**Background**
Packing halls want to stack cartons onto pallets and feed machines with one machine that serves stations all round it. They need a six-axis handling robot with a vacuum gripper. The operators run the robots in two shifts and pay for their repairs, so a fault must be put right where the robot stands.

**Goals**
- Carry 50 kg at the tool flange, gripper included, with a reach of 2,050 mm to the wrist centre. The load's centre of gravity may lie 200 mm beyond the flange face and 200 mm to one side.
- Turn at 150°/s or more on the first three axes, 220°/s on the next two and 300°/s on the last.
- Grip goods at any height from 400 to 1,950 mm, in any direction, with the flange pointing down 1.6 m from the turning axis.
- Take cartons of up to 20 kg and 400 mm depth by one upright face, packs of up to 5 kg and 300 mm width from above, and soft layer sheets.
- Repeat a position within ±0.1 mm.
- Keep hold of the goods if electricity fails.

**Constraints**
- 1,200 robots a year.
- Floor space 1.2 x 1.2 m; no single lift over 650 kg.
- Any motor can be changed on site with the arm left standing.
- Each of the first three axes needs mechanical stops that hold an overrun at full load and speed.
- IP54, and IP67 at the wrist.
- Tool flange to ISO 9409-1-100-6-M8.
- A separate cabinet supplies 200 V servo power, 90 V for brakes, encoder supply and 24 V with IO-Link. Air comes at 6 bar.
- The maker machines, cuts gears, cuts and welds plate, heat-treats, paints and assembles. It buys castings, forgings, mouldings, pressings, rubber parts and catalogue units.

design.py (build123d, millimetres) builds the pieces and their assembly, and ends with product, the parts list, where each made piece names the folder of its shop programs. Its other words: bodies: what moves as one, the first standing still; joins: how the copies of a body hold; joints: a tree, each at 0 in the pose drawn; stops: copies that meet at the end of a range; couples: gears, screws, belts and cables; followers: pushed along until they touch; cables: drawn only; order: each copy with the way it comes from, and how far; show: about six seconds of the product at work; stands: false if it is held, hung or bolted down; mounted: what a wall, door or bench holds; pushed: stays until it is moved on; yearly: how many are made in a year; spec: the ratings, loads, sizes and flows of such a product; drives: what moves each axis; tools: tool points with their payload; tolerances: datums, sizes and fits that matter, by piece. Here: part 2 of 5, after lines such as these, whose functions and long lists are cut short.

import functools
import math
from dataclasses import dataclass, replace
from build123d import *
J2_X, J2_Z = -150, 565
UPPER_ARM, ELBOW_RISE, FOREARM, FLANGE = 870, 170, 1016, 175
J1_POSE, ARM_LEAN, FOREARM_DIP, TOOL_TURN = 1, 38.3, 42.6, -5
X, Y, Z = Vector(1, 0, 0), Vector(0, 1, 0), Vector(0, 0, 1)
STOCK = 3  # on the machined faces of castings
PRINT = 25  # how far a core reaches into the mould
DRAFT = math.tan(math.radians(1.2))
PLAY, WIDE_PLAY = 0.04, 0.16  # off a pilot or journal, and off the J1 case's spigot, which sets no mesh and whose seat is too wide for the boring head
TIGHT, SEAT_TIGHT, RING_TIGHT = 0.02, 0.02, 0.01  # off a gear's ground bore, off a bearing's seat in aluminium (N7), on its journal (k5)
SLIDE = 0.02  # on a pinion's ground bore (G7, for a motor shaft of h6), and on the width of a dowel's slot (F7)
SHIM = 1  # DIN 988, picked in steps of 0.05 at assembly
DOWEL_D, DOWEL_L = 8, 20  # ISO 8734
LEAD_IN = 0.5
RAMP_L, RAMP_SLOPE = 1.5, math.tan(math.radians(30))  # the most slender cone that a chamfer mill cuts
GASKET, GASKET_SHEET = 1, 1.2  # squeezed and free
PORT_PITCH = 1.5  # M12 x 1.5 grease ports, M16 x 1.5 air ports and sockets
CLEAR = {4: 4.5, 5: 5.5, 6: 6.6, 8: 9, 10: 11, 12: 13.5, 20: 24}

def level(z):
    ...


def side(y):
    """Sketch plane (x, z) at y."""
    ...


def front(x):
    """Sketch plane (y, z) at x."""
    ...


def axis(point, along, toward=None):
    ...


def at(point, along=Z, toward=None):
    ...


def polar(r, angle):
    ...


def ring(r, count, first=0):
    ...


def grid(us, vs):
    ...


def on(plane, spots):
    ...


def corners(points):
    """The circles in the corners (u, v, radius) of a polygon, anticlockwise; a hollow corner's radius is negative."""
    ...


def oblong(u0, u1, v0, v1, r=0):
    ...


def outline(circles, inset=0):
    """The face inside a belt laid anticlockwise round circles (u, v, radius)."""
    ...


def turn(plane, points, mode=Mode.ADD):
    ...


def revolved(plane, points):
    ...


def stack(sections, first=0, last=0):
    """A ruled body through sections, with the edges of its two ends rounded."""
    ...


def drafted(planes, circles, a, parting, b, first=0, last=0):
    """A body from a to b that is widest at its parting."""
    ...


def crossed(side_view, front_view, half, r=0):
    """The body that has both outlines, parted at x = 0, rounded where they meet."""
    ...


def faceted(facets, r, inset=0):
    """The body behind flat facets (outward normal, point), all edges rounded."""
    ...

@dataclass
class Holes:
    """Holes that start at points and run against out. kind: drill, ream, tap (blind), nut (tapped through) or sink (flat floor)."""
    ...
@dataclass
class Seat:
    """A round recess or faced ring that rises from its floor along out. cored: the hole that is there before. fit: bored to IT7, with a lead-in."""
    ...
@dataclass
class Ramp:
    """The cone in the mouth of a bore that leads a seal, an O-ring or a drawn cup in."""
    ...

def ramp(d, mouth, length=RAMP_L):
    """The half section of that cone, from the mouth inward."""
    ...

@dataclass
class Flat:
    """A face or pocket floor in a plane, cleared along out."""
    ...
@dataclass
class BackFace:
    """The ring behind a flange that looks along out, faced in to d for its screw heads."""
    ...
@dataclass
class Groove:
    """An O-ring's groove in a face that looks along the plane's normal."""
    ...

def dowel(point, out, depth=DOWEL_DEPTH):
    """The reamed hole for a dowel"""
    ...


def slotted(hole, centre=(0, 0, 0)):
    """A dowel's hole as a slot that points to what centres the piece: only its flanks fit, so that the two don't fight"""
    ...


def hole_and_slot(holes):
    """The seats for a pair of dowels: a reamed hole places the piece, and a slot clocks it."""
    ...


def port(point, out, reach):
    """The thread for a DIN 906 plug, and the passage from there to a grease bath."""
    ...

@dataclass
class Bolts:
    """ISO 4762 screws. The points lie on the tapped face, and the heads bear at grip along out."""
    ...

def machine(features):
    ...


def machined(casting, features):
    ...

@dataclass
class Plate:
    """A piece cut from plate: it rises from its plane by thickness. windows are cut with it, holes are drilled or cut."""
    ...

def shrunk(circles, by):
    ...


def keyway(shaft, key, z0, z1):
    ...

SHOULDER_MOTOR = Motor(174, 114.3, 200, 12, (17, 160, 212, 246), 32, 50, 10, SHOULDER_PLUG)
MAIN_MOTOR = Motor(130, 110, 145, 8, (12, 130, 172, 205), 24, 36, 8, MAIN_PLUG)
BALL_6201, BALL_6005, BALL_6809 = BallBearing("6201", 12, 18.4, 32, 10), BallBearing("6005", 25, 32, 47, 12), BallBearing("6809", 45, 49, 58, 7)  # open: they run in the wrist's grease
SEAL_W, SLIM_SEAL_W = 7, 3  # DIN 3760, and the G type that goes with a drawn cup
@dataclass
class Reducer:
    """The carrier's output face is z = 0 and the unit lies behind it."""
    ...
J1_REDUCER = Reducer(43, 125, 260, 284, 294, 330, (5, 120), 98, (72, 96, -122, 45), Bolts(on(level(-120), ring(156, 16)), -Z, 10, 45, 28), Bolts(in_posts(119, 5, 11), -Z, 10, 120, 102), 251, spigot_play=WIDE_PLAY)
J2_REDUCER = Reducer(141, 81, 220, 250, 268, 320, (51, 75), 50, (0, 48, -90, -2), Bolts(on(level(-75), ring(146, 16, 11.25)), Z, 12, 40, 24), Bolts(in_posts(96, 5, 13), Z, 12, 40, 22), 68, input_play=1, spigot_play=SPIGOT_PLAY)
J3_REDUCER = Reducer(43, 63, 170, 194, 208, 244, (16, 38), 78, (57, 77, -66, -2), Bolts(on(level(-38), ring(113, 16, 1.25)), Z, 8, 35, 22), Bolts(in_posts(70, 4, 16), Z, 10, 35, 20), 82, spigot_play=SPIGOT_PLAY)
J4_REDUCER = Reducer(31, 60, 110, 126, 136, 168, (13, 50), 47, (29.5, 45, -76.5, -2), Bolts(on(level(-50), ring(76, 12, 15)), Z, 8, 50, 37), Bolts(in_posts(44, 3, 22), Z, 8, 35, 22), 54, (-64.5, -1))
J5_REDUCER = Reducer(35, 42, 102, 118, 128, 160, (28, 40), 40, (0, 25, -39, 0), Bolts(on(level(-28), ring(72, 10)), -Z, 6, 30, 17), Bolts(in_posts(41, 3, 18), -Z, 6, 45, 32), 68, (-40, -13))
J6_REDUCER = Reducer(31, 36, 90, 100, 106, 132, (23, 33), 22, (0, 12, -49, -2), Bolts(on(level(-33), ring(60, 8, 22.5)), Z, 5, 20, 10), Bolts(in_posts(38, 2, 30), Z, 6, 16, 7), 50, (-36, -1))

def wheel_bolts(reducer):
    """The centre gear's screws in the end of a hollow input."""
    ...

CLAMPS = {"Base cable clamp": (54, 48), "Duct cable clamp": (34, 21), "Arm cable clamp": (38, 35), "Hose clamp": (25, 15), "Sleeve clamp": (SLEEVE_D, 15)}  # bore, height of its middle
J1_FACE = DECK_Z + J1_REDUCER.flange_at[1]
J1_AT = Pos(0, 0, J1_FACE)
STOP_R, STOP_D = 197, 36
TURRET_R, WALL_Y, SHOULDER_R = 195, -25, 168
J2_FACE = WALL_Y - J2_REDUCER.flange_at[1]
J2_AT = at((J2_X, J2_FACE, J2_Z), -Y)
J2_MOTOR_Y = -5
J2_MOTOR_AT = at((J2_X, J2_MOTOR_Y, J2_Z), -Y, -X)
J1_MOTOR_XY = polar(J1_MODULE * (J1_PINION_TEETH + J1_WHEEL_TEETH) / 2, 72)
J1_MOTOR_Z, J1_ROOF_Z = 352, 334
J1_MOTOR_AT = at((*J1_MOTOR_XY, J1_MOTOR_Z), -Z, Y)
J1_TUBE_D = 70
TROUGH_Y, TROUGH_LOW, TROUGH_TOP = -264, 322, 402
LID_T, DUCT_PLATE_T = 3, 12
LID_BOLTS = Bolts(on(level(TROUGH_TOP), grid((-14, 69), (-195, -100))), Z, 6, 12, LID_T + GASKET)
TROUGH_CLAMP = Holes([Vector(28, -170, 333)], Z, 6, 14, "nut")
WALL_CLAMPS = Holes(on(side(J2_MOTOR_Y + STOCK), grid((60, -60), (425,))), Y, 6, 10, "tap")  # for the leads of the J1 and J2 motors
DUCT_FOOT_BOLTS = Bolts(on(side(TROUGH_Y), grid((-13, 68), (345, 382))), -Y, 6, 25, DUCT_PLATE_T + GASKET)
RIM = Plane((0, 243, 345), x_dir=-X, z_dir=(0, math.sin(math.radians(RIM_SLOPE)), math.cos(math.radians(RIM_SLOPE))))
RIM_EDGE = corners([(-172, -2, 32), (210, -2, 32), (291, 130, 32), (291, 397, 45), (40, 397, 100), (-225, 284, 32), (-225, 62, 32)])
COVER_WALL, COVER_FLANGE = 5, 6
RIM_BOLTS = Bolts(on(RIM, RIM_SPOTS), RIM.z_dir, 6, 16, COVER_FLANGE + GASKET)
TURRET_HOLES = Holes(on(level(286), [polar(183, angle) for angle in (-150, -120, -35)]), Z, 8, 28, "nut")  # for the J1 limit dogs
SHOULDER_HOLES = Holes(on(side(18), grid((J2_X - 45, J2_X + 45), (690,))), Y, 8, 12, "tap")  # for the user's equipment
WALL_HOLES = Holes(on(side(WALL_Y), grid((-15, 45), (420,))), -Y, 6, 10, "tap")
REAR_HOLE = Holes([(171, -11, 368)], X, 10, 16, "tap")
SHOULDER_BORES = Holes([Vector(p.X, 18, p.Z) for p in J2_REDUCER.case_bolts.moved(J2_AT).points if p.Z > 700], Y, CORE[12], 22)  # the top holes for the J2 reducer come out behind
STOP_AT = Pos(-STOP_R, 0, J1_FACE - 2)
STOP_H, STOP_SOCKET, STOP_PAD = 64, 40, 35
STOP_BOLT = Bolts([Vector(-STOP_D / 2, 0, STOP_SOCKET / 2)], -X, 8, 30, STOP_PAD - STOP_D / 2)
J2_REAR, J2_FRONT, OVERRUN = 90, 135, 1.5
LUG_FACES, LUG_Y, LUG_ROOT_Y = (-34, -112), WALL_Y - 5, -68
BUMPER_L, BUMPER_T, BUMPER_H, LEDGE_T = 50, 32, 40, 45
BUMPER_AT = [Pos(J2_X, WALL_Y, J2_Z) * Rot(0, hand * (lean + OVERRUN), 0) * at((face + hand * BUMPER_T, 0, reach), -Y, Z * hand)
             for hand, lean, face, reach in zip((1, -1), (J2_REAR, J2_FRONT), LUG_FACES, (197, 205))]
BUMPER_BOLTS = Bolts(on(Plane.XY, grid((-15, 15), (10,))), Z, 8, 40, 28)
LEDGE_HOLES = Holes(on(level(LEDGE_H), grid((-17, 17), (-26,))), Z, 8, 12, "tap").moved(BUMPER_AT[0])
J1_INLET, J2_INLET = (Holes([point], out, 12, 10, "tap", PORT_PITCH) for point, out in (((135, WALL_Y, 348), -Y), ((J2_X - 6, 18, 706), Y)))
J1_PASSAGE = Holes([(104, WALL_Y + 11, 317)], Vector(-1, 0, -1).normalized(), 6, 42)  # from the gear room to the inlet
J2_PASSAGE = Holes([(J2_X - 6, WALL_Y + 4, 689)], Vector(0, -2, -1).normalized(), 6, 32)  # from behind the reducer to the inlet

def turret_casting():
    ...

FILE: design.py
TURRET_CUTS = [
    Seat("J1 face", (0, 0, J1_FACE - 2), -Z, 476, 6, 206),
    Seat("J1 pilot", (0, 0, J1_FACE), -Z, J1_REDUCER.carrier, 2, 206, True),
    Seat("gear room", (0, 0, 309), -Z, 220, 309 - J1_FACE, 206),
    Seat("gear room roof", (0, 0, 321), -Z, 220, 12),
    Seat("tube bore", (0, 0, 345), -Z, J1_TUBE_D, 24, 0, True, 0), Ramp("tube bore", (0, 0, 321), -Z, J1_TUBE_D),
    Flat("J1 motor face", level(J1_MOTOR_Z), Z, [(J1_MOTOR_XY[0] + u, J1_MOTOR_XY[1] + v, r) for u, v, r in oblong(-68, 68, -68, 68, 32)], STOCK),
    Seat("J1 motor pilot", (*J1_MOTOR_XY, J1_MOTOR_Z - 4), Z, MAIN_MOTOR.pilot, 4, 0, True),
    Seat("pinion room", (*J1_MOTOR_XY, 296), Z, 80, 52),
    Flat("hatch face", level(TROUGH_TOP), Z, oblong(-60, 96, TROUGH_Y - 14, -79, 11), 7),
    Seat("J2 face", (J2_X, WALL_Y, J2_Z), -Y, 332, STOCK),
    Seat("J2 pilot", (J2_X, WALL_Y + 7, J2_Z), -Y, J2_REDUCER.body, 7, 0, True),
    Seat("J2 motor pilot", (J2_X, J2_MOTOR_Y + STOCK + 1, J2_Z), -Y, SHOULDER_MOTOR.pilot, J2_MOTOR_Y + STOCK - WALL_Y - 6, 0, True, 0),  # in one set-up with the reducer's pilot
    Flat("duct face", side(TROUGH_Y), -Y, oblong(-32, 87, TROUGH_LOW - 6, TROUGH_TOP + 8, 11), STOCK),
    Flat("J2 motor face", side(J2_MOTOR_Y), Y, oblong(J2_X - 89, J2_X + 89, J2_Z - 89, J2_Z + 89, 26), STOCK), Ramp("J2 motor pilot", J2_MOTOR_AT.position, Y, SHOULDER_MOTOR.pilot, LEAD_IN),
    Flat("cover rim", RIM, RIM.z_dir, shrunk(RIM_EDGE, -14), 3 * STOCK),
    J1_REDUCER.carrier_bolts.moved(J1_AT).tapped(), J2_REDUCER.case_bolts.moved(J2_AT).tapped(), slotted(dowel(*J2_REDUCER.case_dowels, Z).moved(J2_AT), J2_AT.position),
    MAIN_MOTOR.bolts.moved(J1_MOTOR_AT).tapped(), SHOULDER_MOTOR.bolts.moved(J2_MOTOR_AT).tapped(13),
    RIM_BOLTS.tapped(), LID_BOLTS.tapped(), DUCT_FOOT_BOLTS.tapped(), TURRET_HOLES,
    Seat("stop socket", STOP_AT.position + Z * STOP_SOCKET, -Z, STOP_D, STOP_SOCKET, 0, True), replace(STOP_BOLT.clear(), depth=STOP_BOLT.grip + 2).moved(STOP_AT),
    *[cut for bumper in BUMPER_AT for cut in (Flat("bumper seat", Plane(bumper), -Y, oblong(-42, 42, 0, BUMPER_T + 12, 11), BUMPER_H), BUMPER_BOLTS.moved(bumper).tapped())],
    slotted(dowel(J1_REDUCER.dowel, -Z).moved(J1_AT)), TROUGH_CLAMP, WALL_CLAMPS, SHOULDER_HOLES, SHOULDER_BORES, WALL_HOLES, REAR_HOLE, LEDGE_HOLES, J1_INLET, J1_PASSAGE, J2_INLET, J2_PASSAGE,
]


def make_turret():
    return machined(turret_casting(), TURRET_CUTS)


def make_j1_stop():
    return J1_STOP.make()


MOTOR_COVER_FACETS = [((0, 1, -0.11), (0, 238, 365)), ((0.28, 1, 0.03), (110, 235, 360)), ((-1, 0.05, 0.03), (-269, 110, 555)), ((1, 0.04, 0.02), (205, 150, 495)),
                      ((0, 0.025, 1), (J2_X, 40, 659)), ((0.36, -0.05, 1), (202, 199, 576)), ((-1, 0.5, -0.45), (-234, 205, 414)), (-RIM.z_dir, RIM.offset(-60).origin)]


def hood(facets, rim, edge, r=16):
    """A faceted cover on a flat flange, as cast: its skin and its room."""
    with BuildPart() as skin:
        add(faceted(facets, r))
        split(bisect_by=rim.offset(GASKET + 2))
        add(drafted(rim.offset, edge, GASKET - STOCK, GASKET - STOCK, GASKET + COVER_FLANGE, last=2))
    return skin.part, faceted(facets, r, COVER_WALL).split(rim.offset(GASKET - STOCK))


def motor_cover_casting():
    skin, room = hood(MOTOR_COVER_FACETS, RIM, RIM_EDGE)
    return skin - room


MOTOR_COVER_CUTS = [Flat("rim", RIM.offset(GASKET), -RIM.z_dir, shrunk(RIM_EDGE, -3), STOCK), RIM_BOLTS.clear()]


def make_motor_cover():
    return machined(motor_cover_casting(), MOTOR_COVER_CUTS)


# ---------------------------------------------------------------- cable duct to the shoulder
DUCT = [(J2_X, J2_Z, 62), (-70, 460, 72), (-5, 345, 23), (62, 340, 18), (62, 385, 18)]
DUCT_JOINT, DUCT_OUT = TROUGH_Y - DUCT_FOOT_BOLTS.grip, -324
DUCT_RIM = DUCT_JOINT - GASKET
DUCT_MOUTH = DUCT_RIM + STOCK
DUCT_SPOTS = [(-199, 590), (-116, 608), (-31, 510), (56, 409), (28, 329), (-120, 419)]
DUCT_BOLTS = Bolts(on(side(DUCT_JOINT), DUCT_SPOTS), -Y, 6, 25, 15)
DUCT_RUN = Vector(-2, 0, 2.25)
DUCT_CLAMP, DUCT_GUIDE = (Holes([Vector(9, DUCT_JOINT, 386) + DUCT_RUN * along], -Y, 6, DUCT_PLATE_T, "nut") for along in (12, 52))
# On the J2 axis the harness crosses to the shroud inside a bell-mouthed bush, and a V-ring on the bush shuts the gap
BUSH_D, BUSH_BORE, BUSH_FLANGE_D, BUSH_FLANGE_T, BUSH_REACH, BUSH_R = 80, 60, 92, 2, 20, 8
V_RING_D, V_RING_W = 92, 9  # V-80A, as fitted
BUSH_AT = at((J2_X, TROUGH_Y - GASKET, J2_Z), Y)
DUCT_WINDOW = oblong(-2, 57, 338, 390, 12)
DUCT_PLATE = Plate(side(TROUGH_Y - GASKET), DUCT, DUCT_PLATE_T, [[(J2_X, J2_Z, BUSH_D / 2 - 2)], DUCT_WINDOW], [
    Seat("bush seat", (J2_X, DUCT_JOINT - 0.5, J2_Z), Y, BUSH_D, DUCT_PLATE_T + 0.5, BUSH_D - 4, True), DUCT_FOOT_BOLTS.clear(), DUCT_BOLTS.tapped(DUCT_PLATE_T), DUCT_CLAMP, DUCT_GUIDE])
TROUGH_LID = Plate(level(TROUGH_TOP + GASKET), oblong(-22, 77, -215, -82, 8), LID_T, holes=[LID_BOLTS.clear()])


def duct_cover_skin():
    return drafted(side, DUCT, DUCT_OUT, DUCT_MOUTH, DUCT_MOUTH, first=11)


def duct_cover_room():
    with BuildPart() as room:
        add(drafted(side, shrunk(DUCT, COVER_WALL), DUCT_OUT + COVER_WALL, DUCT_MOUTH, DUCT_MOUTH + PRINT, first=6))
        for spot in DUCT_SPOTS:
            turn(axis((spot[0], 0, spot[1]), Y), [(0, DUCT_OUT), (13, DUCT_OUT), (11.5, DUCT_MOUTH), (0, DUCT_MOUTH)], Mode.SUBTRACT)
    return room.part


def duct_cover_casting():
    return duct_cover_skin() - duct_cover_room()


DUCT_COVER_CUTS = [Flat("rim", side(DUCT_RIM), Y, shrunk(DUCT, -3), STOCK), DUCT_BOLTS.clear(), DUCT_BOLTS.sunk(DUCT_JOINT - DUCT_OUT - DUCT_BOLTS.grip, 18)]


def make_duct_cover():
    return machined(duct_cover_casting(), DUCT_COVER_CUTS)


def make_duct_plate():
    return DUCT_PLATE.make()


def make_trough_lid():
    return TROUGH_LID.make()


# ---------------------------------------------------------------- upper arm
ROOT_R, ROOT_IN, ROOT_OUT = 160, -65, -152
BEAM_HALF, BEAM_FOOT, HEAD_R = 86, 112, 103
ARM_WALL = 12
J3_FACE, HEAD_OUT, PAD_Y = -135, -239, -243
J2_ON_ARM = at((0, J2_FACE, 0), -Y, -Z)
J3_ON_ARM = at((0, J3_FACE, UPPER_ARM), -Y, Z)
NECK = [(BEAM_HALF + 400, 600, -400), (-8, 790, 120), (0, UPPER_ARM, HEAD_R), (8, 790, 120), (-BEAM_HALF - 400, 600, -400)]
BEAM_SIDE = [(BEAM_HALF - 30, 60, 30), *NECK, (30 - BEAM_HALF, 60, 30)]
BEAM_FRONT = corners([(-247, 0, 5), (-247, 250, 400), (-258, 610, 200), (HEAD_OUT - 4, 715, 200), (HEAD_OUT - 4, 1000, 5), (J3_FACE + 6, 1000, 5), (J3_FACE + 6, 775, 150), (-139, 700, 150), (-139, 0, 5)])
ROOT_FRONT = corners([(ROOT_OUT, -200, 5), (ROOT_OUT, 150, 300), (-235, 480, 5), (-195, 480, 5), (ROOT_IN, 150, 200), (ROOT_IN, -200, 5)])
HEAD_PLATE = [(50, 752, 24), (65, 808, 40), (0, UPPER_ARM, HEAD_R - 4), (-65, 808, 40), (-50, 752, 24)]
HEAD_POCKET = shrunk(HEAD_PLATE, 18)
HEAD_BOLTS = Bolts(on(side(HEAD_OUT), [(s * x, z) for s in (-1, 1) for x, z in ((61, 740), (95, 802), (88, 893), (31, 955))]), -Y, 6, 16, COVER_WALL + GASKET)
SHROUD_BOLTS = Bolts(on(side(PAD_Y), grid((-62, 62), (135, 218))), -Y, 6, 20, 11)
J3_TUBE_D = 55
J3_TUBE_BOLTS = Bolts(on(level(J3_REDUCER.carrier_bolts.grip), ring(37, 4, 45)), Z, 5, 12, 4)
MOUTH_OUT, MOUTH_IN = -228, -158  # of the hollow beam
ARM_CLAMP = Holes([Vector(0, PAD_Y, 222)], -Y, 6, MOUTH_OUT - PAD_Y, "nut")  # the shroud's flange covers it
ARM_CLAMP_AT = at(ARM_CLAMP.points[0] + Y * ARM_CLAMP.depth, Y, Z)
ARM_GUIDE = Holes([Vector(0, J3_FACE - J3_REDUCER.carrier_bolts.grip, UPPER_ARM - 62)], -Y, 6, 10, "tap")
ARM_PLUG = Holes([(64, HEAD_OUT - HEAD_BOLTS.grip, 890)], -Y, 12, COVER_WALL, "nut", PORT_PITCH)  # a sight hole
HEAD_HOLES = Holes(on(side(HEAD_OUT), [(s * x, z) for s in (-1, 1) for x, z in ((85, 744), (94, 762))]), -Y, 6, 10, "tap")  # for the user's equipment
J2_OUTLET = port((0, -125, 0), -Y, 26)
ARM_COVER = Plate(side(HEAD_OUT - GASKET), HEAD_PLATE, COVER_WALL, holes=[HEAD_BOLTS.clear(), ARM_PLUG])
# The J3 stop is keyed into the arm's inner face. It runs round the reducer in a recess of the elbow, whose ends meet its two buffers
# A buffer is a soft steel tube: it stands the drive's peak of 26 kN, folds at about 39 kN over 25 mm, or 1 kJ, and is then renewed.
J3_RANGE = [-1, 271]
J3_STOP_L, J3_STOP_W, J3_STOP_H, J3_STOP_FOOT, J3_STOP_SUNK = 82, 28, 45, 19, 10
J3_STOP_R, J3_STOP_ANGLE = 135, 15
BUFFER_D, BUFFER_BORE, BUFFER_L, BUFFER_HEAD, BUFFER_Z = 20, 15.5, 49, 4, 33
BUFFER_REACH = 29.5  # from where its axis touches the stop's circle
PEG_D, PEG_L, PEG_HEAD = 8, 8, 4
PEG_R, PEG_HEAD_R = (PEG_D + 0.04) / 2, (BUFFER_BORE + 0.06) / 2  # x8
J3_STOP_AT = at((0, J3_FACE + 2 - J3_STOP_SUNK, UPPER_ARM), Y)
BUFFER_AT = [Rot(0, 0, -hand * J3_STOP_ANGLE) * at((hand * (BUFFER_REACH - BUFFER_L), J3_STOP_R, BUFFER_Z), X * hand, Y * hand) for hand in (1, -1)]
J3_STOP_PLAN = oblong(-J3_STOP_L / 2, J3_STOP_L / 2, J3_STOP_R - J3_STOP_W / 2, J3_STOP_R + J3_STOP_W / 2, 7)
J3_POST_PLAN = corners([tuple((buffer * Pos(s * (BUFFER_D / 2 + 1), 0)).position)[:2] for buffer in BUFFER_AT for s in (-1, 1)])
J3_STOP_BOLTS = Bolts(on(Plane.XY, grid((-30, 30), (J3_STOP_R,))), Z, 10, 20, 8)
J3_STOP_HOLES = [J3_STOP_BOLTS.clear(), J3_STOP_BOLTS.sunk(J3_STOP_FOOT - J3_STOP_BOLTS.grip), *[Holes([buffer.position], Plane(buffer).z_dir, PEG_D, PEG_L + 1, "ream") for buffer in BUFFER_AT]]


@functools.cache
def upper_arm_skin():
    with BuildPart() as skin:
        add(crossed(BEAM_SIDE, BEAM_FRONT, 125, 13))
        extrude(side(0) * outline(corners([(-150, 0), (150, 0), (150, BEAM_FOOT - 2), (0, BEAM_FOOT - 6), (-150, BEAM_FOOT - 2)])), 300, -Y, mode=Mode.SUBTRACT)
        add(crossed([(0, 0, ROOT_R), (0, 385, 55)], ROOT_FRONT, 170, 9))
        add(stack([front(x) * outline(corners([(-130, 150, 8), (-72, 150, 8), (-60, 170, 8), (LUG_Y, 174, 8), (LUG_Y, 248, 8), (-130, 272, 8)]), -x * DRAFT) for x in (0, LUG_FACES[1])], last=4))  # J2 stop lug
    return skin.part


@functools.cache
def upper_arm_room():
    with BuildPart() as room:
        turn(axis((0, 0, 0), Y), [(0, -125), (122, -125, 10), (138, ROOT_OUT - 4), (138, -290), (0, -290)])
        extrude(side(ROOT_OUT) * outline(oblong(-BEAM_HALF - 4, BEAM_HALF + 4, 0, ROOT_R)), 110, -Y)  # the core leaves the beam's end flat, for the shroud's gasket
        split(bisect_by=level(BEAM_FOOT), keep=Keep.BOTTOM)
        bore = lambda z, y0, y1, half=BEAM_HALF - ARM_WALL: level(z) * outline(oblong(-half, half, y0, y1, 14))
        add(stack([bore(60, MOUTH_OUT, MOUTH_IN), bore(250, MOUTH_OUT, MOUTH_IN), bore(350, -236, -153), bore(610, -243, -153), bore(720, -227, -158, 62), bore(790, -227, -160, 62)]))
        add(stack([bore(152, -190, -82, 72), bore(260, -190, -122, 72), bore(335, -190, -151, 56)]))
        add(drafted(level, corners([(-94, -138, 14), (-16, -138, 14), (-16, -84, 14), (-52, -84, 10), (-52, -46, 14), (-94, -46, 14)]), 184, 184, 238, 8, 8))
        add(drafted(side, HEAD_POCKET, J3_FACE - J3_REDUCER.carrier_bolts.grip - STOCK, -200, -290))
    return room.part


def upper_arm_recess():
    """The room for the J2 reducer"""
    return revolved(axis((0, 0, 0), Y), [(0, J2_FACE + 5), (138, J2_FACE + 5), (140, -30), (0, -30)])


def upper_arm_casting():
    return upper_arm_skin() - upper_arm_room() - upper_arm_recess()

UPPER_ARM_CUTS = [
    Seat("J2 recess", (0, J2_FACE + 2, 0), Y, 274, STOCK),
    Seat("J2 pilot", (0, J2_FACE, 0), Y, J2_REDUCER.carrier, 2, 0, True),
    Flat("stop face", side(LUG_ROOT_Y), Y, oblong(LUG_FACES[0], 24, 150, 274, 11), LUG_Y - LUG_ROOT_Y),
    Flat("J3 face", side(J3_FACE + 2), Y, oblong(-120, 120, 725, 980, 30), 5),
    Seat("J3 pilot", (0, J3_FACE, UPPER_ARM), Y, J3_REDUCER.carrier, 2, 0, True),
    Seat("tube bore", (0, J3_FACE - 24, UPPER_ARM), Y, J3_TUBE_D, 24, 0, True, 0), Ramp("tube bore", (0, J3_FACE - J3_REDUCER.carrier_bolts.grip, UPPER_ARM), -Y, J3_TUBE_D, 2),
    Flat("cover face", side(HEAD_OUT), -Y, oblong(-125, 125, 722, 982, 12), 5),
    Seat("J3 bolt face", (0, J3_FACE - J3_REDUCER.carrier_bolts.grip, UPPER_ARM), -Y, 158, STOCK, 50),
    Flat("shroud pad", side(PAD_Y), -Y, oblong(-100, 100, 100, 250, 12), 5),
    *[cut for bolts in [J2_REDUCER.carrier_bolts.moved(J2_ON_ARM)] for cut in (bolts.clear(), bolts.sunk(STOCK))],
    J3_REDUCER.carrier_bolts.moved(J3_ON_ARM).clear(), J3_TUBE_BOLTS.moved(J3_ON_ARM).tapped(), HEAD_BOLTS.tapped(), HEAD_HOLES, SHROUD_BOLTS.tapped(16), ARM_CLAMP, ARM_GUIDE, *J2_OUTLET,
    Flat("stop seat", Plane(J3_STOP_AT), Y, shrunk(J3_STOP_PLAN, -0.1), J3_STOP_SUNK), J3_STOP_BOLTS.moved(J3_STOP_AT).tapped(16),
    slotted(dowel(J2_REDUCER.dowel, -Z).moved(J2_ON_ARM)), slotted(dowel(J3_REDUCER.dowel, -Z).moved(J3_ON_ARM), J3_ON_ARM.position),
]


def make_upper_arm():
    return machined(upper_arm_casting(), UPPER_ARM_CUTS)


def make_j3_stop():
    with BuildPart() as stop:
        extrude(outline(J3_STOP_PLAN), J3_STOP_FOOT, Z)
        extrude(outline(J3_POST_PLAN), J3_STOP_H, Z)
        machine(J3_STOP_HOLES)
    return stop.part


def make_arm_cover():
    return ARM_COVER.make()


SHROUD = [(0, 0, 62), (66, 92, 14), (66, 221, 14), (-66, 221, 14), (-66, 92, 14)]
SHROUD_OUT, SHROUD_IN, SHROUD_PARTING = -261, -151, PAD_Y + STOCK
FOAM, FOAM_SHEET = 4, 6  # the gasket between the shroud's end and the arm's mouth, squeezed and free
SHROUD_END = BEAM_FOOT - FOAM
SHROUD_WINDOW = oblong(-66, 66, MOUTH_OUT + 2, MOUTH_IN - 3, 14)
V_RING_FACE = TROUGH_Y - GASKET + BUSH_FLANGE_T + V_RING_W


def cable_shroud_block():
    return drafted(side, SHROUD, SHROUD_OUT, SHROUD_PARTING, SHROUD_IN, 7, 3)


def cable_shroud_skin():
    with BuildPart() as shroud:
        add(cable_shroud_block())
        extrude(front(-100) * outline(oblong(SHROUD_PARTING, -140, SHROUD_END, 260)), 200, X, mode=Mode.SUBTRACT)
    return shroud.part


def cable_shroud_room():
    with BuildPart() as room:
        add(drafted(side, [(0, 0, 55), (62, SHROUD_END - 17, 10), (-62, SHROUD_END - 17, 10)], V_RING_FACE + 6, SHROUD_PARTING, SHROUD_IN - 7, 4, 3))
        extrude(level(SHROUD_END) * outline(SHROUD_WINDOW), 16, -Z)
    return room.part


def cable_shroud_casting():
    return cable_shroud_skin() - cable_shroud_room()


CABLE_SHROUD_CUTS = [Flat("pad", side(PAD_Y), Y, oblong(-94, 94, BEAM_FOOT - 2, 245, 11), STOCK), Seat("V-ring face", (0, V_RING_FACE, 0), -Y, V_RING_D + 10, V_RING_FACE - SHROUD_OUT),
                     Seat("cable hole", (0, V_RING_FACE + 7, 0), -Y, BUSH_D + 4, 7), SHROUD_BOLTS.clear(), SHROUD_BOLTS.sunk(7)]


def make_cable_shroud():
    return machined(cable_shroud_casting(), CABLE_SHROUD_CUTS)


# ---------------------------------------------------------------- elbow
J3_AT = at((0, J3_FACE, 0), -Y)
J3_SEAT = J3_FACE + J3_REDUCER.flange_at[1]
J3_MODULE, J3_PINION_TEETH, J3_WHEEL_TEETH, J3_GEAR_W = 2, 24, 72, 16
J3_MOTOR_XZ = polar(J3_MODULE * (J3_PINION_TEETH + J3_WHEEL_TEETH) / 2, 12.5)
J3_MOTOR_Y = -35
STOP_WAY_R = 150
J3_MOTOR_AT = at((J3_MOTOR_XZ[0], J3_MOTOR_Y, J3_MOTOR_XZ[1]), -Y) * Rot(0, 0, 84)
ELBOW_HALF, ELBOW_FRONT, DRUM_Y, ELBOW_PARTING = 118, -140, 200, -38
ELBOW_WALL = 9
ROOF_SLOPE = 35
ROOF = Plane(Pos(-127, 0, 288) * Rot(0, ROOF_SLOPE, 0))
ROOF_EDGE = corners([(-11, -116, 26), (312, -116, 40), (397, -34, 30), (397, 198, 14), (310, 198, 14), (270, 150, 30), (-11, 117, 26)])
ROOF_WINDOW = corners([(18, -95, 14), (300, -95, 20), (368, -28, 20), (368, 136, 14), (18, 95, 14)])
ROOF_SPOTS = [(-1, -86), (-1, 0), (-1, 86), (55, -107), (150, -107), (240, -107), (322, -92), (387, -20), (387, 86), (387, 178), (55, 115), (150, 126), (255, 139)]
ROOF_BOLTS = Bolts(on(ROOF, ROOF_SPOTS), ROOF.z_dir, 6, 16, COVER_FLANGE + GASKET)
DRUM_END = corners([(-121, -73, 22), (149, -101, 75), (200, 59, 22), (113, 120, 22), (30, 119, 40), (-121, 31, 22)])
SIDE_SPOTS = [(183, 55), (109, 108), (33, 107), (-37, 67), (-109, 23), (-108, -60), (-19, -73), (75, -81), (153, -48)]
SIDE_BOLTS = Bolts(on(side(DRUM_Y), SIDE_SPOTS), Y, 6, 16, 4 + GASKET)
ELBOW_SIDE_COVER = Plate(side(DRUM_Y + GASKET + 4), shrunk(DRUM_END, 1), 4, holes=[SIDE_BOLTS.clear()])
PLATE_T, CASE_FLANGE = 15, 12
PLATE_FRONT = ELBOW_FRONT - PLATE_T
GEARBOX = corners([(-116, -70, 50), (-70, -128, 40), (70, -128, 40), (116, -70, 50), (116, 122, 26), (-116, 122, 26)])  # about the forearm's axis
GEARBOX_BOLTS = Bolts(on(front(ELBOW_FRONT), grid((-105, 105), (-45, 20, 85)) + grid((-45, 45), (108,)) + grid((-62, 62), (-114,))), -X, 8, 40, PLATE_T + CASE_FLANGE)
LONG_DOWEL_L, LONG_DOWEL_IN = 40, 12  # through the motor plate, from the gear case into the elbow
GEARBOX_DOWELS = Holes(on(front(PLATE_FRONT), grid((-103, 103), (-12,))), X, DOWEL_D, LONG_DOWEL_IN + 1, "ream")
ELBOW_DOWELS = hole_and_slot(replace(GEARBOX_DOWELS, out=-X, depth=LONG_DOWEL_L - LONG_DOWEL_IN - PLATE_T + 1).moved(Pos(PLATE_T, 0, ELBOW_RISE)))
MOTOR_WINDOW = corners([(-36, 69, 10), (66, 69, 10), (66, 163, 6), (95, 163, 10), (95, 267, 10), (-95, 267, 10), (-95, 163, 10), (-36, 163, 6)])
DRUM_NOSE = Plane((-121, DRUM_Y + STOCK, 0), x_dir=Z, z_dir=(-(DRUM_Y + STOCK - ELBOW_PARTING), 17, 0))
OUTLETS = on(DRUM_NOSE, [(-38, -36), (-4, -36), (-38, -150), (-38, -182)])
ELBOW_CLAMP = Holes([Vector(-5, 20, -CLAMPS["Arm cable clamp"][1])], Z, 6, 10, "tap")  # on a boss in the drum
ELBOW_HOLES = Holes(on(side(-ELBOW_HALF), grid((-114, -98), (213, 229))), -Y, 5, 7, "tap")  # for the user's equipment
CHEEK_PAD, CHEEK_PAD_H = oblong(-122, -8, 112, 172, 8), 6


def drum(y, inset=0):
    """The section of the J3 motor's drum at y, with stock under the top cover."""
    grown = (DRUM_Y + STOCK - ELBOW_PARTING - abs(y - ELBOW_PARTING)) / (DRUM_Y + STOCK - ELBOW_PARTING)
    shift = lambda u, v: (-13 * grown, 0) if u < -50 else (0.6, 1.5) if u > 90 and v > 0 else (0, 0)
    return side(y) * outline([(u + shift(u, v)[0], v + shift(u, v)[1], r + 4 * grown) for u, v, r in DRUM_END], inset)


def elbow_box(y, rear, inset=0):
    roof = lambda x: ROOF.origin.Z + 7 - (x - ROOF.origin.X) * math.tan(math.radians(ROOF_SLOPE))
    nose = ELBOW_FRONT - 5
    return side(y) * outline(corners([(nose, 28, 16), (rear - 8, 28, 14), (rear, roof(rear), 14), (nose, roof(nose), 11)]), inset + abs(y - ELBOW_PARTING) * DRAFT)


ELBOW_CHEEK = Plane((ROOF.origin.X, ELBOW_HALF + 1, 0), z_dir=(-0.145, 1, 0))


@functools.cache
def elbow_skin():
    with BuildPart() as skin:
        add(stack([elbow_box(-ELBOW_HALF, 136), elbow_box(ELBOW_PARTING, 202), elbow_box(175, 194)], first=5))
        split(bisect_by=ELBOW_CHEEK, keep=Keep.BOTTOM)
        fillet(max(skin.faces(), key=lambda f: f.normal_at().dot(ELBOW_CHEEK.z_dir)).edges(), 5)
        add(drafted(side, CHEEK_PAD, 100, 100, DRUM_Y).split(ELBOW_CHEEK.offset(CHEEK_PAD_H), Keep.BOTTOM))
        add(stack([drum(-50), drum(ELBOW_PARTING), drum(DRUM_Y + STOCK)], first=9))
        turn(axis((0, 0, 0), Y), [(0, J3_SEAT - STOCK), (126, J3_SEAT - STOCK), (128, ELBOW_PARTING), (127, -26, 8), (0, -26)])
        turn(Plane(J3_MOTOR_AT), [(0, 5), (46, 5), (40, 48, 10), (0, 48)])  # round the J3 pinion
        for angle in (-28, -58):  # ribs from the J3 ring to the drum
            add(stack([side(y) * outline([(*polar(100, angle), r), (*polar(reach, angle), r)]) for y, reach, r in ((J3_SEAT + 6, 118, 5), (-46, 158 + 1.2 * (angle + 28), 7))]))
    return skin.part


@functools.cache
def elbow_room():
    with BuildPart() as room:
        add(faceted([(-X, (ELBOW_FRONT + 20, 0, 0)), (-Y, (0, ELBOW_WALL + 4 - ELBOW_HALF, 0)), (ELBOW_CHEEK.z_dir, ELBOW_CHEEK.offset(-ELBOW_WALL - 4).origin), (-Z, (0, 0, 46)), (ROOF.z_dir, ROOF.offset(-15).origin), (X, (160, 0, 0)), ((80, -66, 0), (114, -ELBOW_HALF, 0))], 6))
        extrude(ROOF.offset(-24) * outline(ROOF_WINDOW), 40, ROOF.z_dir)
        turn(axis((0, 0, 0), Y), [(0, -130), (STOP_WAY_R + ELBOW_WALL, -130), (STOP_WAY_R + ELBOW_WALL, J3_SEAT + ELBOW_WALL, 8), (124, -86), (124, -64, 10), (92, -60), (88, J3_MOTOR_Y + 1, 6), (0, J3_MOTOR_Y + 1)], Mode.SUBTRACT)
        turn(Plane(J3_MOTOR_AT), [(0, 2), (86, 2), (86, 23, 6), (42, 23), (40, 48), (0, 48)], Mode.SUBTRACT)
        add(stack([drum(J3_MOTOR_Y - 1, ELBOW_WALL + 3), drum(DRUM_Y + STOCK + 1, ELBOW_WALL + 1)]))
        extrude(Plane(J3_MOTOR_AT).offset(-STOCK) * outline(oblong(-64, 64, -64, 64, 28)), 10, -Y, mode=Mode.SUBTRACT)
        for x, z in SIDE_SPOTS:
            turn(axis((x, 0, z), Y), [(0, DRUM_Y - 34), (8, DRUM_Y - 22), (8, DRUM_Y + 10), (0, DRUM_Y + 10)], Mode.SUBTRACT)
        for point in ROOF_BOLTS.points[7:9]:
            turn(axis(point, ROOF.z_dir), [(0, -17), (7, -17, 3), (7, 0), (0, 0)], Mode.SUBTRACT)
        extrude(front(ELBOW_FRONT - 10) * outline(MOTOR_WINDOW), 45, X)
        extrude(side(J3_MOTOR_Y) * outline(oblong(-102, -55, 20, 54, 5)), 141, Y)
        turn(axis(ELBOW_CLAMP.points[0], Z), [(0, -53), (11, -53), (8, 0), (0, 0)], Mode.SUBTRACT)
    return room.part


def elbow_recess():
    """The room for the J3 reducer and its gear"""
    return revolved(axis((0, 0, 0), Y), [(0, -135), (102, -135), (101, J3_SEAT + 23, 4), (74, J3_SEAT + 23), (73, -53, 4), (0, -53)])


def elbow_casting():
    return elbow_skin() - elbow_room() - elbow_recess()


def stop_way(end, hand, sweep, r=6.5):
    """The recess in the elbow's side, up to the wall that a buffer meets just past this end of J3."""
    angle = 270 - ARM_LEAN - FOREARM_DIP + end + hand * (OVERRUN + J3_STOP_ANGLE)
    corner = lambda reach, turned: (*tuple(Vector(reach, hand * (BUFFER_REACH - r)).rotate(Axis.Z, angle - hand * turned))[:2], r)
    outer = STOP_WAY_R - r - 1.5
    return Flat("way of the J3 stop", side(J3_SEAT), -Y, [corner(outer, sweep), (0, 0, STOP_WAY_R), corner(outer, 0), corner(110, 0), corner(110, sweep)][::hand], ELBOW_HALF + J3_SEAT)


J3_MOTOR_HOLES = replace(MAIN_MOTOR.bolts.moved(J3_MOTOR_AT).tapped(), depth=18)
J3_PORTS = [port(out * 127.5 - Y * 62, out, 54) for out in (X.rotate(Axis.Y, angle) for angle in (95, 160))]
ELBOW_CUTS = [
    Flat("side rim", side(DRUM_Y), Y, shrunk(DRUM_END, -6), STOCK),
    Flat("roof rim", ROOF, ROOF.z_dir, oblong(-30, 420, -ELBOW_HALF - 10, DRUM_Y + 14, 12), 7),
    Flat("gearbox face", front(ELBOW_FRONT), -X, oblong(-ELBOW_HALF - 8, ELBOW_HALF + 8, 20, 310, 12), 6),
    Seat("J3 face", (0, J3_SEAT, 0), -Y, 256, ELBOW_HALF + J3_SEAT, 196), stop_way(J3_RANGE[0], -1, 25), stop_way(J3_RANGE[1], 1, 122),
    Seat("J3 pilot", (0, J3_SEAT + 26, 0), -Y, J3_REDUCER.body, 26, 140, True),
    Seat("gear room", (0, -50, 0), -Y, 154, 21),
    Seat("tube hole", (0, -54, 0), Y, J3_TUBE_D + 3, 20, 0, True, 0),  # bored with the motor's pilot; the reducer's pilot is cut about it
    Seat("seal seat", (0, -42, 0), -Y, 72, 8, J3_TUBE_D, True),
    Flat("J3 motor face", Plane(J3_MOTOR_AT), Y, oblong(-68, 68, -68, 68, 32), STOCK),
    Seat("J3 motor pilot", (J3_MOTOR_AT * Pos(0, 0, 4)).position, Y, MAIN_MOTOR.pilot, 4, 0, True),
    Seat("pinion room", (J3_MOTOR_AT * Pos(0, 0, 38)).position, Y, 58, 34),
    J3_REDUCER.case_bolts.moved(J3_AT).tapped(), slotted(dowel(*J3_REDUCER.case_dowels, Z).moved(J3_AT)), J3_MOTOR_HOLES, SIDE_BOLTS.tapped(), ROOF_BOLTS.tapped(),
    GEARBOX_BOLTS.moved(Pos(0, 0, ELBOW_RISE)).tapped(), *ELBOW_DOWELS, ELBOW_CLAMP, ELBOW_HOLES, Holes(OUTLETS, DRUM_NOSE.z_dir, 16, 14, "nut", PORT_PITCH), *J3_PORTS[0], *J3_PORTS[1],
]


def make_elbow_housing():
    return machined(elbow_casting(), ELBOW_CUTS)


def make_elbow_side_cover():
    return ELBOW_SIDE_COVER.make()


TOP_COVER_FACETS = [((0.02, 0, 1), (0, 0, 281)), ((1, 0, 0.06), (127, 0, 250)), ((0.6, 0, 0.8), (108, 0, 268)), ((0.02, -1, 0.015), (-100, -100, 270)), ((-0.075, 1, 0.085), (-100, 103, 270)),
                    ((0.8, -0.62, -0.2), (122, -80, 125)), (-ROOF.z_dir, ROOF.offset(-50).origin)]


def elbow_top_cover_casting():
    skin, room = hood(TOP_COVER_FACETS, ROOF, ROOF_EDGE)
    return skin - room


ELBOW_TOP_COVER_CUTS = [Flat("rim", ROOF.offset(GASKET), -ROOF.z_dir, shrunk(ROOF_EDGE, -3), STOCK), ROOF_BOLTS.clear()]


def make_elbow_top_cover():
    return machined(elbow_top_cover_casting(), ELBOW_TOP_COVER_CUTS)


# ---------------------------------------------------------------- wrist gearbox, about the forearm's axis
WRIST_MODULE, PINION_TEETH, GEAR_W = 1.5, 22, 12
WHEEL_TEETH = {"J4": 66, "J5": 61, "J6": 48}  # smaller toward the motors, so that each pinion passes the wheels in front of its own
GEAR_X = {"J6": PLATE_FRONT - 3, "J5": PLATE_FRONT - 17.5, "J4": PLATE_FRONT - 31.5}  # the gears' rear faces
MOTOR_YZ = {name: polar(WRIST_MODULE * (PINION_TEETH + teeth) / 2, angle) for (name, teeth), angle in zip(WHEEL_TEETH.items(), (136, 40, -76))}
WRIST_MOTOR_AT = {name: at((ELBOW_FRONT, *spot), -X, Y if name != "J6" else -Y) for name, spot in MOTOR_YZ.items()}
J4_FACE = -263
J4_AT = at((J4_FACE, 0, 0), -X)
J4_SEAT = J4_FACE + J4_REDUCER.flange_at[1]
GEAR_ROOM = [(*MOTOR_YZ["J6"], 23), (0, 0, 57), (*MOTOR_YZ["J5"], 21.5), (*MOTOR_YZ["J4"], 21.5), (0, 0, 57)]
GEAR_ROOM_FLOOR = GEAR_X["J4"] - GEAR_W - 2  # close to the J4 gears: the wall in front of the pinions holds the threads of the reducer's upper screws
J4_PILOT_DEPTH = 15  # through that wall
PORT_BOSS_Y = 113
GEARBOX_PORTS = [port((-180, s * PORT_BOSS_Y, 48), Y * s, 54) for s in (-1, 1)]
GEARBOX_SEAL = Groove(front(PLATE_FRONT), 186)
PLATE_BOLTS = Bolts(on(front(PLATE_FRONT), grid((-78, 78), (100,)) + grid((-30, 30), (-110,))), X, 6, 20, 8)  # they keep the gearbox shut off the elbow


@functools.cache
def gear_case_skin():
    back, flange = PLATE_FRONT + STOCK, PLATE_FRONT - CASE_FLANGE
    nose = [(u / 16, v / 16, 86) for u, v, r in GEARBOX]
    with BuildPart() as case:
        add(stack([front(back) * outline(GEARBOX), front(flange - 2) * outline(GEARBOX, 0.5), front(-197) * outline(nose)]))
        turn(axis((0, 0, 0), X), [(0, -170), (94, -170), (92, -204, 8), (86, J4_SEAT - STOCK), (0, J4_SEAT - STOCK)])
        add(drafted(front, oblong(-PORT_BOSS_Y, PORT_BOSS_Y, 34, 62, 4), -160, -160, -193, last=3))
    return case.part


def gear_case_room():
    return drafted(front, GEAR_ROOM, PLATE_FRONT + STOCK + PRINT, PLATE_FRONT + STOCK, GEAR_ROOM_FLOOR, last=2)


def gear_case_casting():
    return gear_case_skin() - gear_case_room()


GEAR_CASE_CUTS = [
    Flat("joint face", front(PLATE_FRONT), X, shrunk(GEARBOX, -3), STOCK),
    Seat("J4 face", (J4_SEAT, 0, 0), -X, 184, STOCK),
    Seat("J4 pilot", (J4_SEAT + J4_PILOT_DEPTH, 0, 0), -X, J4_REDUCER.body, J4_PILOT_DEPTH, 0, True),
    J4_REDUCER.case_bolts.moved(J4_AT).tapped(), GEARBOX_BOLTS.clear(), GEARBOX_BOLTS.sunk(24), PLATE_BOLTS.tapped(), GEARBOX_SEAL, GEARBOX_DOWELS, *GEARBOX_PORTS[0], *GEARBOX_PORTS[1],
]


def make_gear_case():
    return machined(gear_case_casting(), GEAR_CASE_CUTS)


# ---------------------------------------------------------------- forearm
COLLAR_R, TUBE_R, TUBE_WALL = 75, 54, 9
ROOT_BOLT_R = 66
CUFF_R, CUFF_BOLT_R = 68, 60
FOREARM_ROOT, FOREARM_END = -305, -872
SPIGOT_D, CARTRIDGE_D, CARTRIDGE_COLLAR, CARTRIDGE_SPIGOT = 68, 68, 80, 76
ROOT_BOLTS = Bolts(on(front(FOREARM_ROOT), ring(ROOT_BOLT_R, 12, 15)), -X, 8, 30, 15)
CUFF_BOLTS = Bolts(on(front(FOREARM_END), [polar(CUFF_BOLT_R, a + b) for a in (0, 180) for b in (-50, -30, 30, 50)]), X, 8, 30, 17)
ROOT_DOWEL, CUFF_DOWEL = Vector(FOREARM_ROOT, 0, -ROOT_BOLT_R), Vector(FOREARM_END, 0, -CUFF_BOLT_R)
SADDLE_X, SADDLE_Z, SADDLE_W, SADDLE_T = (-413, -752), 59, 40, 20
SADDLE_BOLTS = Bolts(on(Plane.XY, [(0, -18), (0, 18)]), Z, 8, 25, 13)


@functools.cache
def forearm_skin():
    root, end = FOREARM_ROOT, FOREARM_END
    with BuildPart() as skin:
        turn(axis((0, 0, 0), X), [(0, root + 5), (COLLAR_R, root + 2), (COLLAR_R, root - 16, 2), (TUBE_R + 1, root - 18, 4), (TUBE_R, -450), (TUBE_R, -772, 150), (45, -817, 60),
                                  (45, end + 21, 3), (CUFF_R, end + 19, 2), (CUFF_R, end - STOCK), (0, end - STOCK)])
        for x in SADDLE_X:
            add(drafted(level, oblong(x - 22, x + 22, -32, 32, 8), 30, 30, SADDLE_Z + STOCK))
    return skin.part


def forearm_room():
    bore = TUBE_R - TUBE_WALL
    points = [(0, FOREARM_ROOT + 52), (31, FOREARM_ROOT + 50), (31, -325, 10), (bore, -350, 20), (bore, -767, 60), (36, -815, 60), (36, FOREARM_END - PRINT), (0, FOREARM_END - PRINT)]
    return revolved(axis((0, 0, 0), X), points)


def forearm_casting():
    return forearm_skin() - forearm_room()


FOREARM_CUTS = [
    Seat("root face", (FOREARM_ROOT, 0, 0), X, 2 * COLLAR_R + 4, 5, 60),
    Seat("root pilot", (FOREARM_ROOT - 6, 0, 0), X, SPIGOT_D, 6, 60, True),
    Seat("wrist face", (FOREARM_END, 0, 0), -X, 2 * CUFF_R + 4, 5, 70),
    Seat("wrist pilot", (FOREARM_END + 6, 0, 0), -X, CARTRIDGE_SPIGOT, 6, 70, True),
    *[Flat("saddle pad", level(SADDLE_Z), Z, oblong(x - 26, x + 26, -36, 36, 11), STOCK) for x in SADDLE_X],
    *[SADDLE_BOLTS.moved(Pos(x, 0, SADDLE_Z)).tapped(21) for x in SADDLE_X],
    BackFace((FOREARM_ROOT - ROOT_BOLTS.grip, 0, 0), X, 117, 2 * COLLAR_R, 8), BackFace((FOREARM_END + CUFF_BOLTS.grip, 0, 0), -X, 100, 2 * CUFF_R, 8),
    slotted(dowel(ROOT_DOWEL, X, DOWEL_L / 2)), dowel(CUFF_DOWEL, -X),
    *[Holes(bolts.points, -bolts.out, CLEAR[bolts.d], bolts.grip + 0.5) for bolts in (ROOT_BOLTS, CUFF_BOLTS)],
]


def make_forearm():
    return machined(forearm_casting(), FOREARM_CUTS)


# ---------------------------------------------------------------- wrist, about its centre
CUFF_X = FOREARM + FOREARM_END
NECK_R, HUB_R, DISC_R, J5_FACE, BOSS_Y = 44, 39, 75, 42, -52
J5_AT = at((0, J5_FACE, 0), -Y)
J5_CARRIER_AT = J5_AT * Rot(0, 0, 60)  # its screws keep clear of the cartridge bore
J5_FACE_BOLTS = Bolts(on(Plane.XY, [polar(45, 120 + s * a) for s in (-1, 1) for a in (36, 51, 66)]), Z, 6, 25, 18)  # two arcs of heads on the back of the disc
J5_OUTLET = Holes([(-45, -5, 0)], -X, 12, 14, "nut", PORT_PITCH)
GEAR_ROOM_Y = -29
# The cross and lay shafts are each built into a quill on the bench. The cross shaft's quill is also the trunnion that carries the swing housing's cheek in the wrist body
SIDE_BEARING_AT, TRUNNION_AT, QUILL_FACE = (33, 68), 34, 72  # along these shafts, from the apex of their bevel gears
TRUNNION_END, TRUNNION_SEAL_AT = TRUNNION_AT + BALL_6809.width, -BOSS_Y - RAMP_L - SEAL_W
SIDE_SHAFT_D, QUILL_D, QUILL_FLANGE_D, QUILL_FLANGE_T, TRUNNION_SEAL_D = 16, BALL_6809.bore, 67, 5, 55
QUILL_BOLTS = Bolts(on(level(QUILL_FACE), [polar(30, a + b) for a in (0, 180) for b in (-25, 25)]), Z, 4, 16, SHIM + QUILL_FLANGE_T)


@functools.cache
def wrist_body_skin():
    with BuildPart() as skin:
        turn(axis((0, 0, 0), Y), [(0, BOSS_Y - 4), (35, BOSS_Y - 2), (HUB_R, -42, 20), (HUB_R, 20, 3), (DISC_R, 28, 5), (DISC_R, J5_FACE + 2 + STOCK), (0, J5_FACE + 2 + STOCK)])
        turn(axis((0, 0, 0), X), [(0, 0), (HUB_R - 3, 0), (NECK_R - 2, 28, 60), (NECK_R, 120, 5), (62, 127, 3), (CUFF_R, 132, 3), (CUFF_R, CUFF_X + STOCK), (0, CUFF_X + STOCK)])
        turn(axis(J5_OUTLET.points[0], J5_OUTLET.out), [(0, -12), (15, -12), (11, -0.3, 2), (0, 0)])
    return skin.part


@functools.cache
def wrist_body_room():
    with BuildPart() as room:
        turn(axis((0, 0, 0), Y), [(0, -42), (21, -42, 4), (22, -25), (31, -25, 6), (31, J5_FACE + PRINT), (0, J5_FACE + PRINT)])
        turn(axis((0, 0, 0), X), [(0, 17), (30, 19), (30, CUFF_X + PRINT), (0, CUFF_X + PRINT)])
    return room.part


def wrist_body_casting():
    return wrist_body_skin() - wrist_body_room()


WRIST_BODY_CUTS = [
    Seat("J5 face", (0, J5_FACE + 2, 0), Y, 2 * DISC_R + 4, STOCK, 60),
    Seat("J5 pilot", (0, J5_FACE, 0), Y, J5_REDUCER.carrier, 2, 60, True),
    Seat("gear room", (0, GEAR_ROOM_Y, 0), Y, 66, J5_FACE - GEAR_ROOM_Y),
    Seat("trunnion seat", (0, -TRUNNION_END, 0), Y, BALL_6809.outside - SEAT_TIGHT, GEAR_ROOM_Y + TRUNNION_END, 30, True, grade="N7"),
    Seat("trunnion hole", (0, -TRUNNION_SEAL_AT - 1, 0), Y, BALL_6809.race + 2, TRUNNION_SEAL_AT + 1 - TRUNNION_END),
    Seat("boss face", (0, BOSS_Y, 0), -Y, 80, 4),
    Seat("seal seat", (0, -TRUNNION_SEAL_AT, 0), -Y, TRUNNION_SEAL_D, RAMP_L + SEAL_W, 0, True, 0), Ramp("seal seat", (0, BOSS_Y, 0), -Y, TRUNNION_SEAL_D),
    Seat("cuff face", (CUFF_X, 0, 0), X, 2 * CUFF_R + 4, STOCK, 58),
    Seat("collar seat", (CUFF_X - 6, 0, 0), X, CARTRIDGE_COLLAR, 6, 58, True),
    Seat("cartridge bore", (26, 0, 0), X, CARTRIDGE_D, CUFF_X - 32, 60, True, 0), Ramp("cartridge bore", (CUFF_X - 6, 0, 0), X, CARTRIDGE_D),
    *[cut.moved(J5_CARRIER_AT) for cut in (Holes(J5_FACE_BOLTS.points, -Z, CLEAR[J5_FACE_BOLTS.d], J5_FACE_BOLTS.grip + 0.5), J5_FACE_BOLTS.sunk(7))],
    J5_REDUCER.carrier_bolts.moved(J5_CARRIER_AT).tapped(), slotted(dowel(J5_REDUCER.dowel, -Z).moved(J5_CARRIER_AT)),
    CUFF_BOLTS.moved(Pos(FOREARM, 0, 0)).tapped(20), slotted(dowel(CUFF_DOWEL + X * FOREARM, X)), J5_OUTLET,
]


def make_wrist_body():
    return machined(wrist_body_casting(), WRIST_BODY_CUTS)


SIDE_TEETH = 32
IDLER_Z = -WRIST_MODULE * SIDE_TEETH
LAY_Z = 2 * IDLER_Z
TOOL_FLANGE_T = 14
J6_AT = at((0, 0, TOOL_FLANGE_T - FLANGE), -Z)
J6_SEAT = TOOL_FLANGE_T - FLANGE + J6_REDUCER.flange_at[1]
RING_R, RING_Y = 84, J5_FACE + J5_REDUCER.flange_at[0]
CHEEK_Y, POCKET_Y = -97, -82
CHEEK = [(0, 0, 47), (0, LAY_Z + 6, 52)]

QUILL_AT = [at((0, 0, z), -Y) for z in (LAY_Z, 0)]
SIDE_BEARING_END, IDLER_PIN_AT = SIDE_BEARING_AT[1] + BALL_6201.width, 63
CHEEK_BOLTS = Bolts(on(side(CHEEK_Y), [(s * x, z) for s in (-1, 1) for x, z in ((25, 32), (42, -30), (45, -80), (27, -126))]), -Y, 4, 12, 4 + GASKET)
CHEEK_PLUG = Holes([(20, CHEEK_Y - CHEEK_BOLTS.grip, -21)], -Y, 12, CHEEK_BOLTS.grip - GASKET, "nut", PORT_PITCH)
WRIST_COVER = Plate(side(CHEEK_Y - GASKET), shrunk(CHEEK, 1), CHEEK_BOLTS.grip - GASKET, holes=[CHEEK_BOLTS.clear(), CHEEK_PLUG])


@functools.cache
def swing_skin():
    with BuildPart() as skin:
        add(crossed(CHEEK, oblong(CHEEK_Y - 4, BOSS_Y - 2, -200, 100, 5), 60, 5))
        add(crossed([(0, 0, RING_R), (-52, -110, 10), (52, -110, 10)], oblong(J5_FACE + 5, RING_Y + 4, -200, 100, 5), 90))
        add(drafted(front, oblong(-62, 68, J6_SEAT - 4, -104, 7), -66, 0, 66, 4, 4))
        turn(axis((0, 0, LAY_Z), Y), [(0, -60), (47, -60), (31, -28, 40), (31, 16, 10), (0, 19)])
    return skin.part


@functools.cache
def swing_room():
    with BuildPart() as room:
        turn(axis((0, 0, LAY_Z), Y), [(0, CHEEK_Y - 10), (19, CHEEK_Y - 10), (19, GEAR_ROOM_Y), (25, GEAR_ROOM_Y, 2), (25, 10, 8), (0, 10)])
        extrude(level(LAY_Z) * outline(oblong(-24, 24, -28.5, 9, 6)), 60, -Z)
    return room.part


def swing_casting():
    return swing_skin() - swing_room()


J6_PORTS = [port((s * 66, -10, -116), X * s, 44) for s in (-1, 1)]
SWING_CUTS = [
    Seat("J5 face", (0, RING_Y, 0), Y, 280, 4),
    Seat("J5 pilot", (0, J5_FACE + 4, 0), Y, J5_REDUCER.body, RING_Y - J5_FACE - 4, 0, True),
    Flat("cover face", side(CHEEK_Y), -Y, shrunk(CHEEK, -3), 4),
    Flat("gear pocket", side(POCKET_Y), -Y, [(0, 0, 28), (0, LAY_Z, 28)], POCKET_Y - CHEEK_Y),
    *[cut for quill, floor in zip(QUILL_AT, (-GEAR_ROOM_Y - 2, -BOSS_Y)) for cut in (
        Seat("quill face", quill.position - Y * QUILL_FACE, -Y, QUILL_FLANGE_D + 1, -CHEEK_Y - QUILL_FACE), Seat("quill bore", quill.position - Y * floor, -Y, QUILL_D, QUILL_FACE - floor, 0, True, 0),
        Ramp("quill bore", quill.position - Y * QUILL_FACE, -Y, QUILL_D), QUILL_BOLTS.moved(quill).tapped())],
    Holes([(0, POCKET_Y, IDLER_Z)], -Y, 12, -POCKET_Y - IDLER_PIN_AT, "ream"),
    Flat("J6 face", level(J6_SEAT), -Z, oblong(-80, 80, -68, 84, 11), 15),
    Seat("J6 pilot", (0, 0, J6_SEAT + 4), -Z, J6_REDUCER.body, 4, 0, True),
    Seat("gear room", (0, 0, LAY_Z - 12), -Z, 48, 16),
    J5_REDUCER.case_bolts.moved(J5_AT).tapped(), J6_REDUCER.case_bolts.moved(J6_AT).tapped(), CHEEK_BOLTS.tapped(), *J6_PORTS[0], *J6_PORTS[1],
]


def make_swing_housing():
    return machined(swing_casting(), SWING_CUTS)


def make_wrist_cover():
    return WRIST_COVER.make()


# ---------------------------------------------------------------- gears and shafts
# The shop has no tooth grinder. So the spur gears are of bar heat-treated to 32 HRC, and are finish-hobbed last, on their ground bores
# Their flanks bear 550 MPa at most at rated torque, where this steel lasts at 780. The bevel gears are case-hardened, and shims set their backlash.
SPUR_THINNING, BEVEL_THINNING = 0.03, 0.01  # off each tooth, in modules
PRESSURE = math.radians(20)


def half_tooth(module, teeth, r, thinning):
    """Half the angle of an involute tooth at radius r, in radians."""
    involute = lambda a: math.tan(a) - a
    base = module * teeth / 2 * math.cos(PRESSURE)
    return (math.pi / 2 - thinning) / teeth + involute(PRESSURE) - involute(math.acos(min(base / r, 1)))


@dataclass
class Spur:
    """Teeth from z = 0 to width, one of them and the keyway toward +x; the hub lies below."""
    module: float
    teeth: int
    width: float
    shaft: float
    key: float = 0
    hub: tuple = ()  # of a motor's pinion: diameter, length
    reducer: Reducer = None  # a centre gear is piloted on this one's input
    washer: Plate = None  # under the centre screw that clamps a long pinion against its shaft's shoulder
    lip: float = 0  # the shoulder on which a drawn cup lands

    @property
    def bore(self):
        return self.shaft + SLIDE if self.hub else self.shaft - TIGHT * bool(self.key)

    @property
    def washer_at(self):
        return self.width - 3 * self.washer.thickness

    @property
    def set_screw(self):
        return Holes([Vector(-self.hub[0] / 2, 0, 6 - self.hub[1])], -X, 5, (self.hub[0] - self.shaft) / 2 + 1, "nut")

    @property
    def tip(self):
        return self.module * (self.teeth / 2 + 1)

    @property
    def bolts(self):
        bolts = wheel_bolts(self.reducer)
        return replace(bolts, points=[Vector(p.X, p.Y, 2) for p in bolts.points], out=Z)

    @property
    def blank(self):
        r, low = self.bore / 2, -self.hub[1] if self.hub else 0
        outside = ([(self.hub[0] / 2, low), (self.hub[0] / 2, 0)] if self.hub else []) + [(self.tip, 0), (self.tip, self.width - 0.4 * self.module), (self.tip - self.module, self.width)]  # this end slides into mesh
        if self.lip:
            return Round(outside, [(r - 1, 0), (r - 1, self.lip), (r, self.lip), *ramp(self.bore, self.width, -LEAD_IN)[::-1]])
        if self.reducer:
            pilot, web = self.reducer.input[1] / 2 + PLAY / 2, 2 + self.bolts.grip
            return Round(outside, [(pilot, 0), (pilot, 2), (r, 2), (r, web), (pilot + 2, web), (pilot + 2, self.width)], [self.bolts.clear()])
        mouth = [(r + LEAD_IN, low), (r, low + LEAD_IN)]
        if self.washer:
            recess = self.washer.circles[0][2] + 0.5
            return Round(outside, mouth + [(r, self.washer_at), (recess, self.washer_at), (recess, self.width)])
        return Round(outside, mouth + [(r, self.width - LEAD_IN), (r + LEAD_IN, self.width)], [self.set_screw] if self.hub else [])

    def make(self):
        root = self.tip - 2.25 * self.module
        foot = max(root + 0.4 * self.module, self.module * self.teeth / 2 * math.cos(PRESSURE))
        flank = [(r, math.degrees(half_tooth(self.module, self.teeth, r, SPUR_THINNING))) for r in (foot, (foot + self.tip) / 2, self.tip + 0.1)]
        flank.insert(0, (root, flank[0][1] + math.degrees(0.2 * self.module / root)))
        spot = lambda tooth, hand, k: polar(flank[k][0], tooth * 360 / self.teeth + hand * flank[k][1])
        with BuildPart() as gear:
            add(self.blank.make())
            with BuildSketch():
                Circle(self.tip + 2)
                with BuildLine():
                    for tooth in range(self.teeth):
                        ThreePointArc(*(spot(tooth, -1, k) for k in (1, 2, 3)))
                        Line(spot(tooth, -1, 3), spot(tooth, 1, 3))
                        ThreePointArc(*(spot(tooth, 1, k) for k in (3, 2, 1)))
                        Polyline(spot(tooth, 1, 1), spot(tooth, 1, 0), spot(tooth + 1, -1, 0), spot(tooth + 1, -1, 1))
                make_face(mode=Mode.SUBTRACT)
            extrude(amount=self.width, mode=Mode.SUBTRACT)
            if self.key:
                keyway(self.shaft, self.key, -60, 60)
        return gear.part
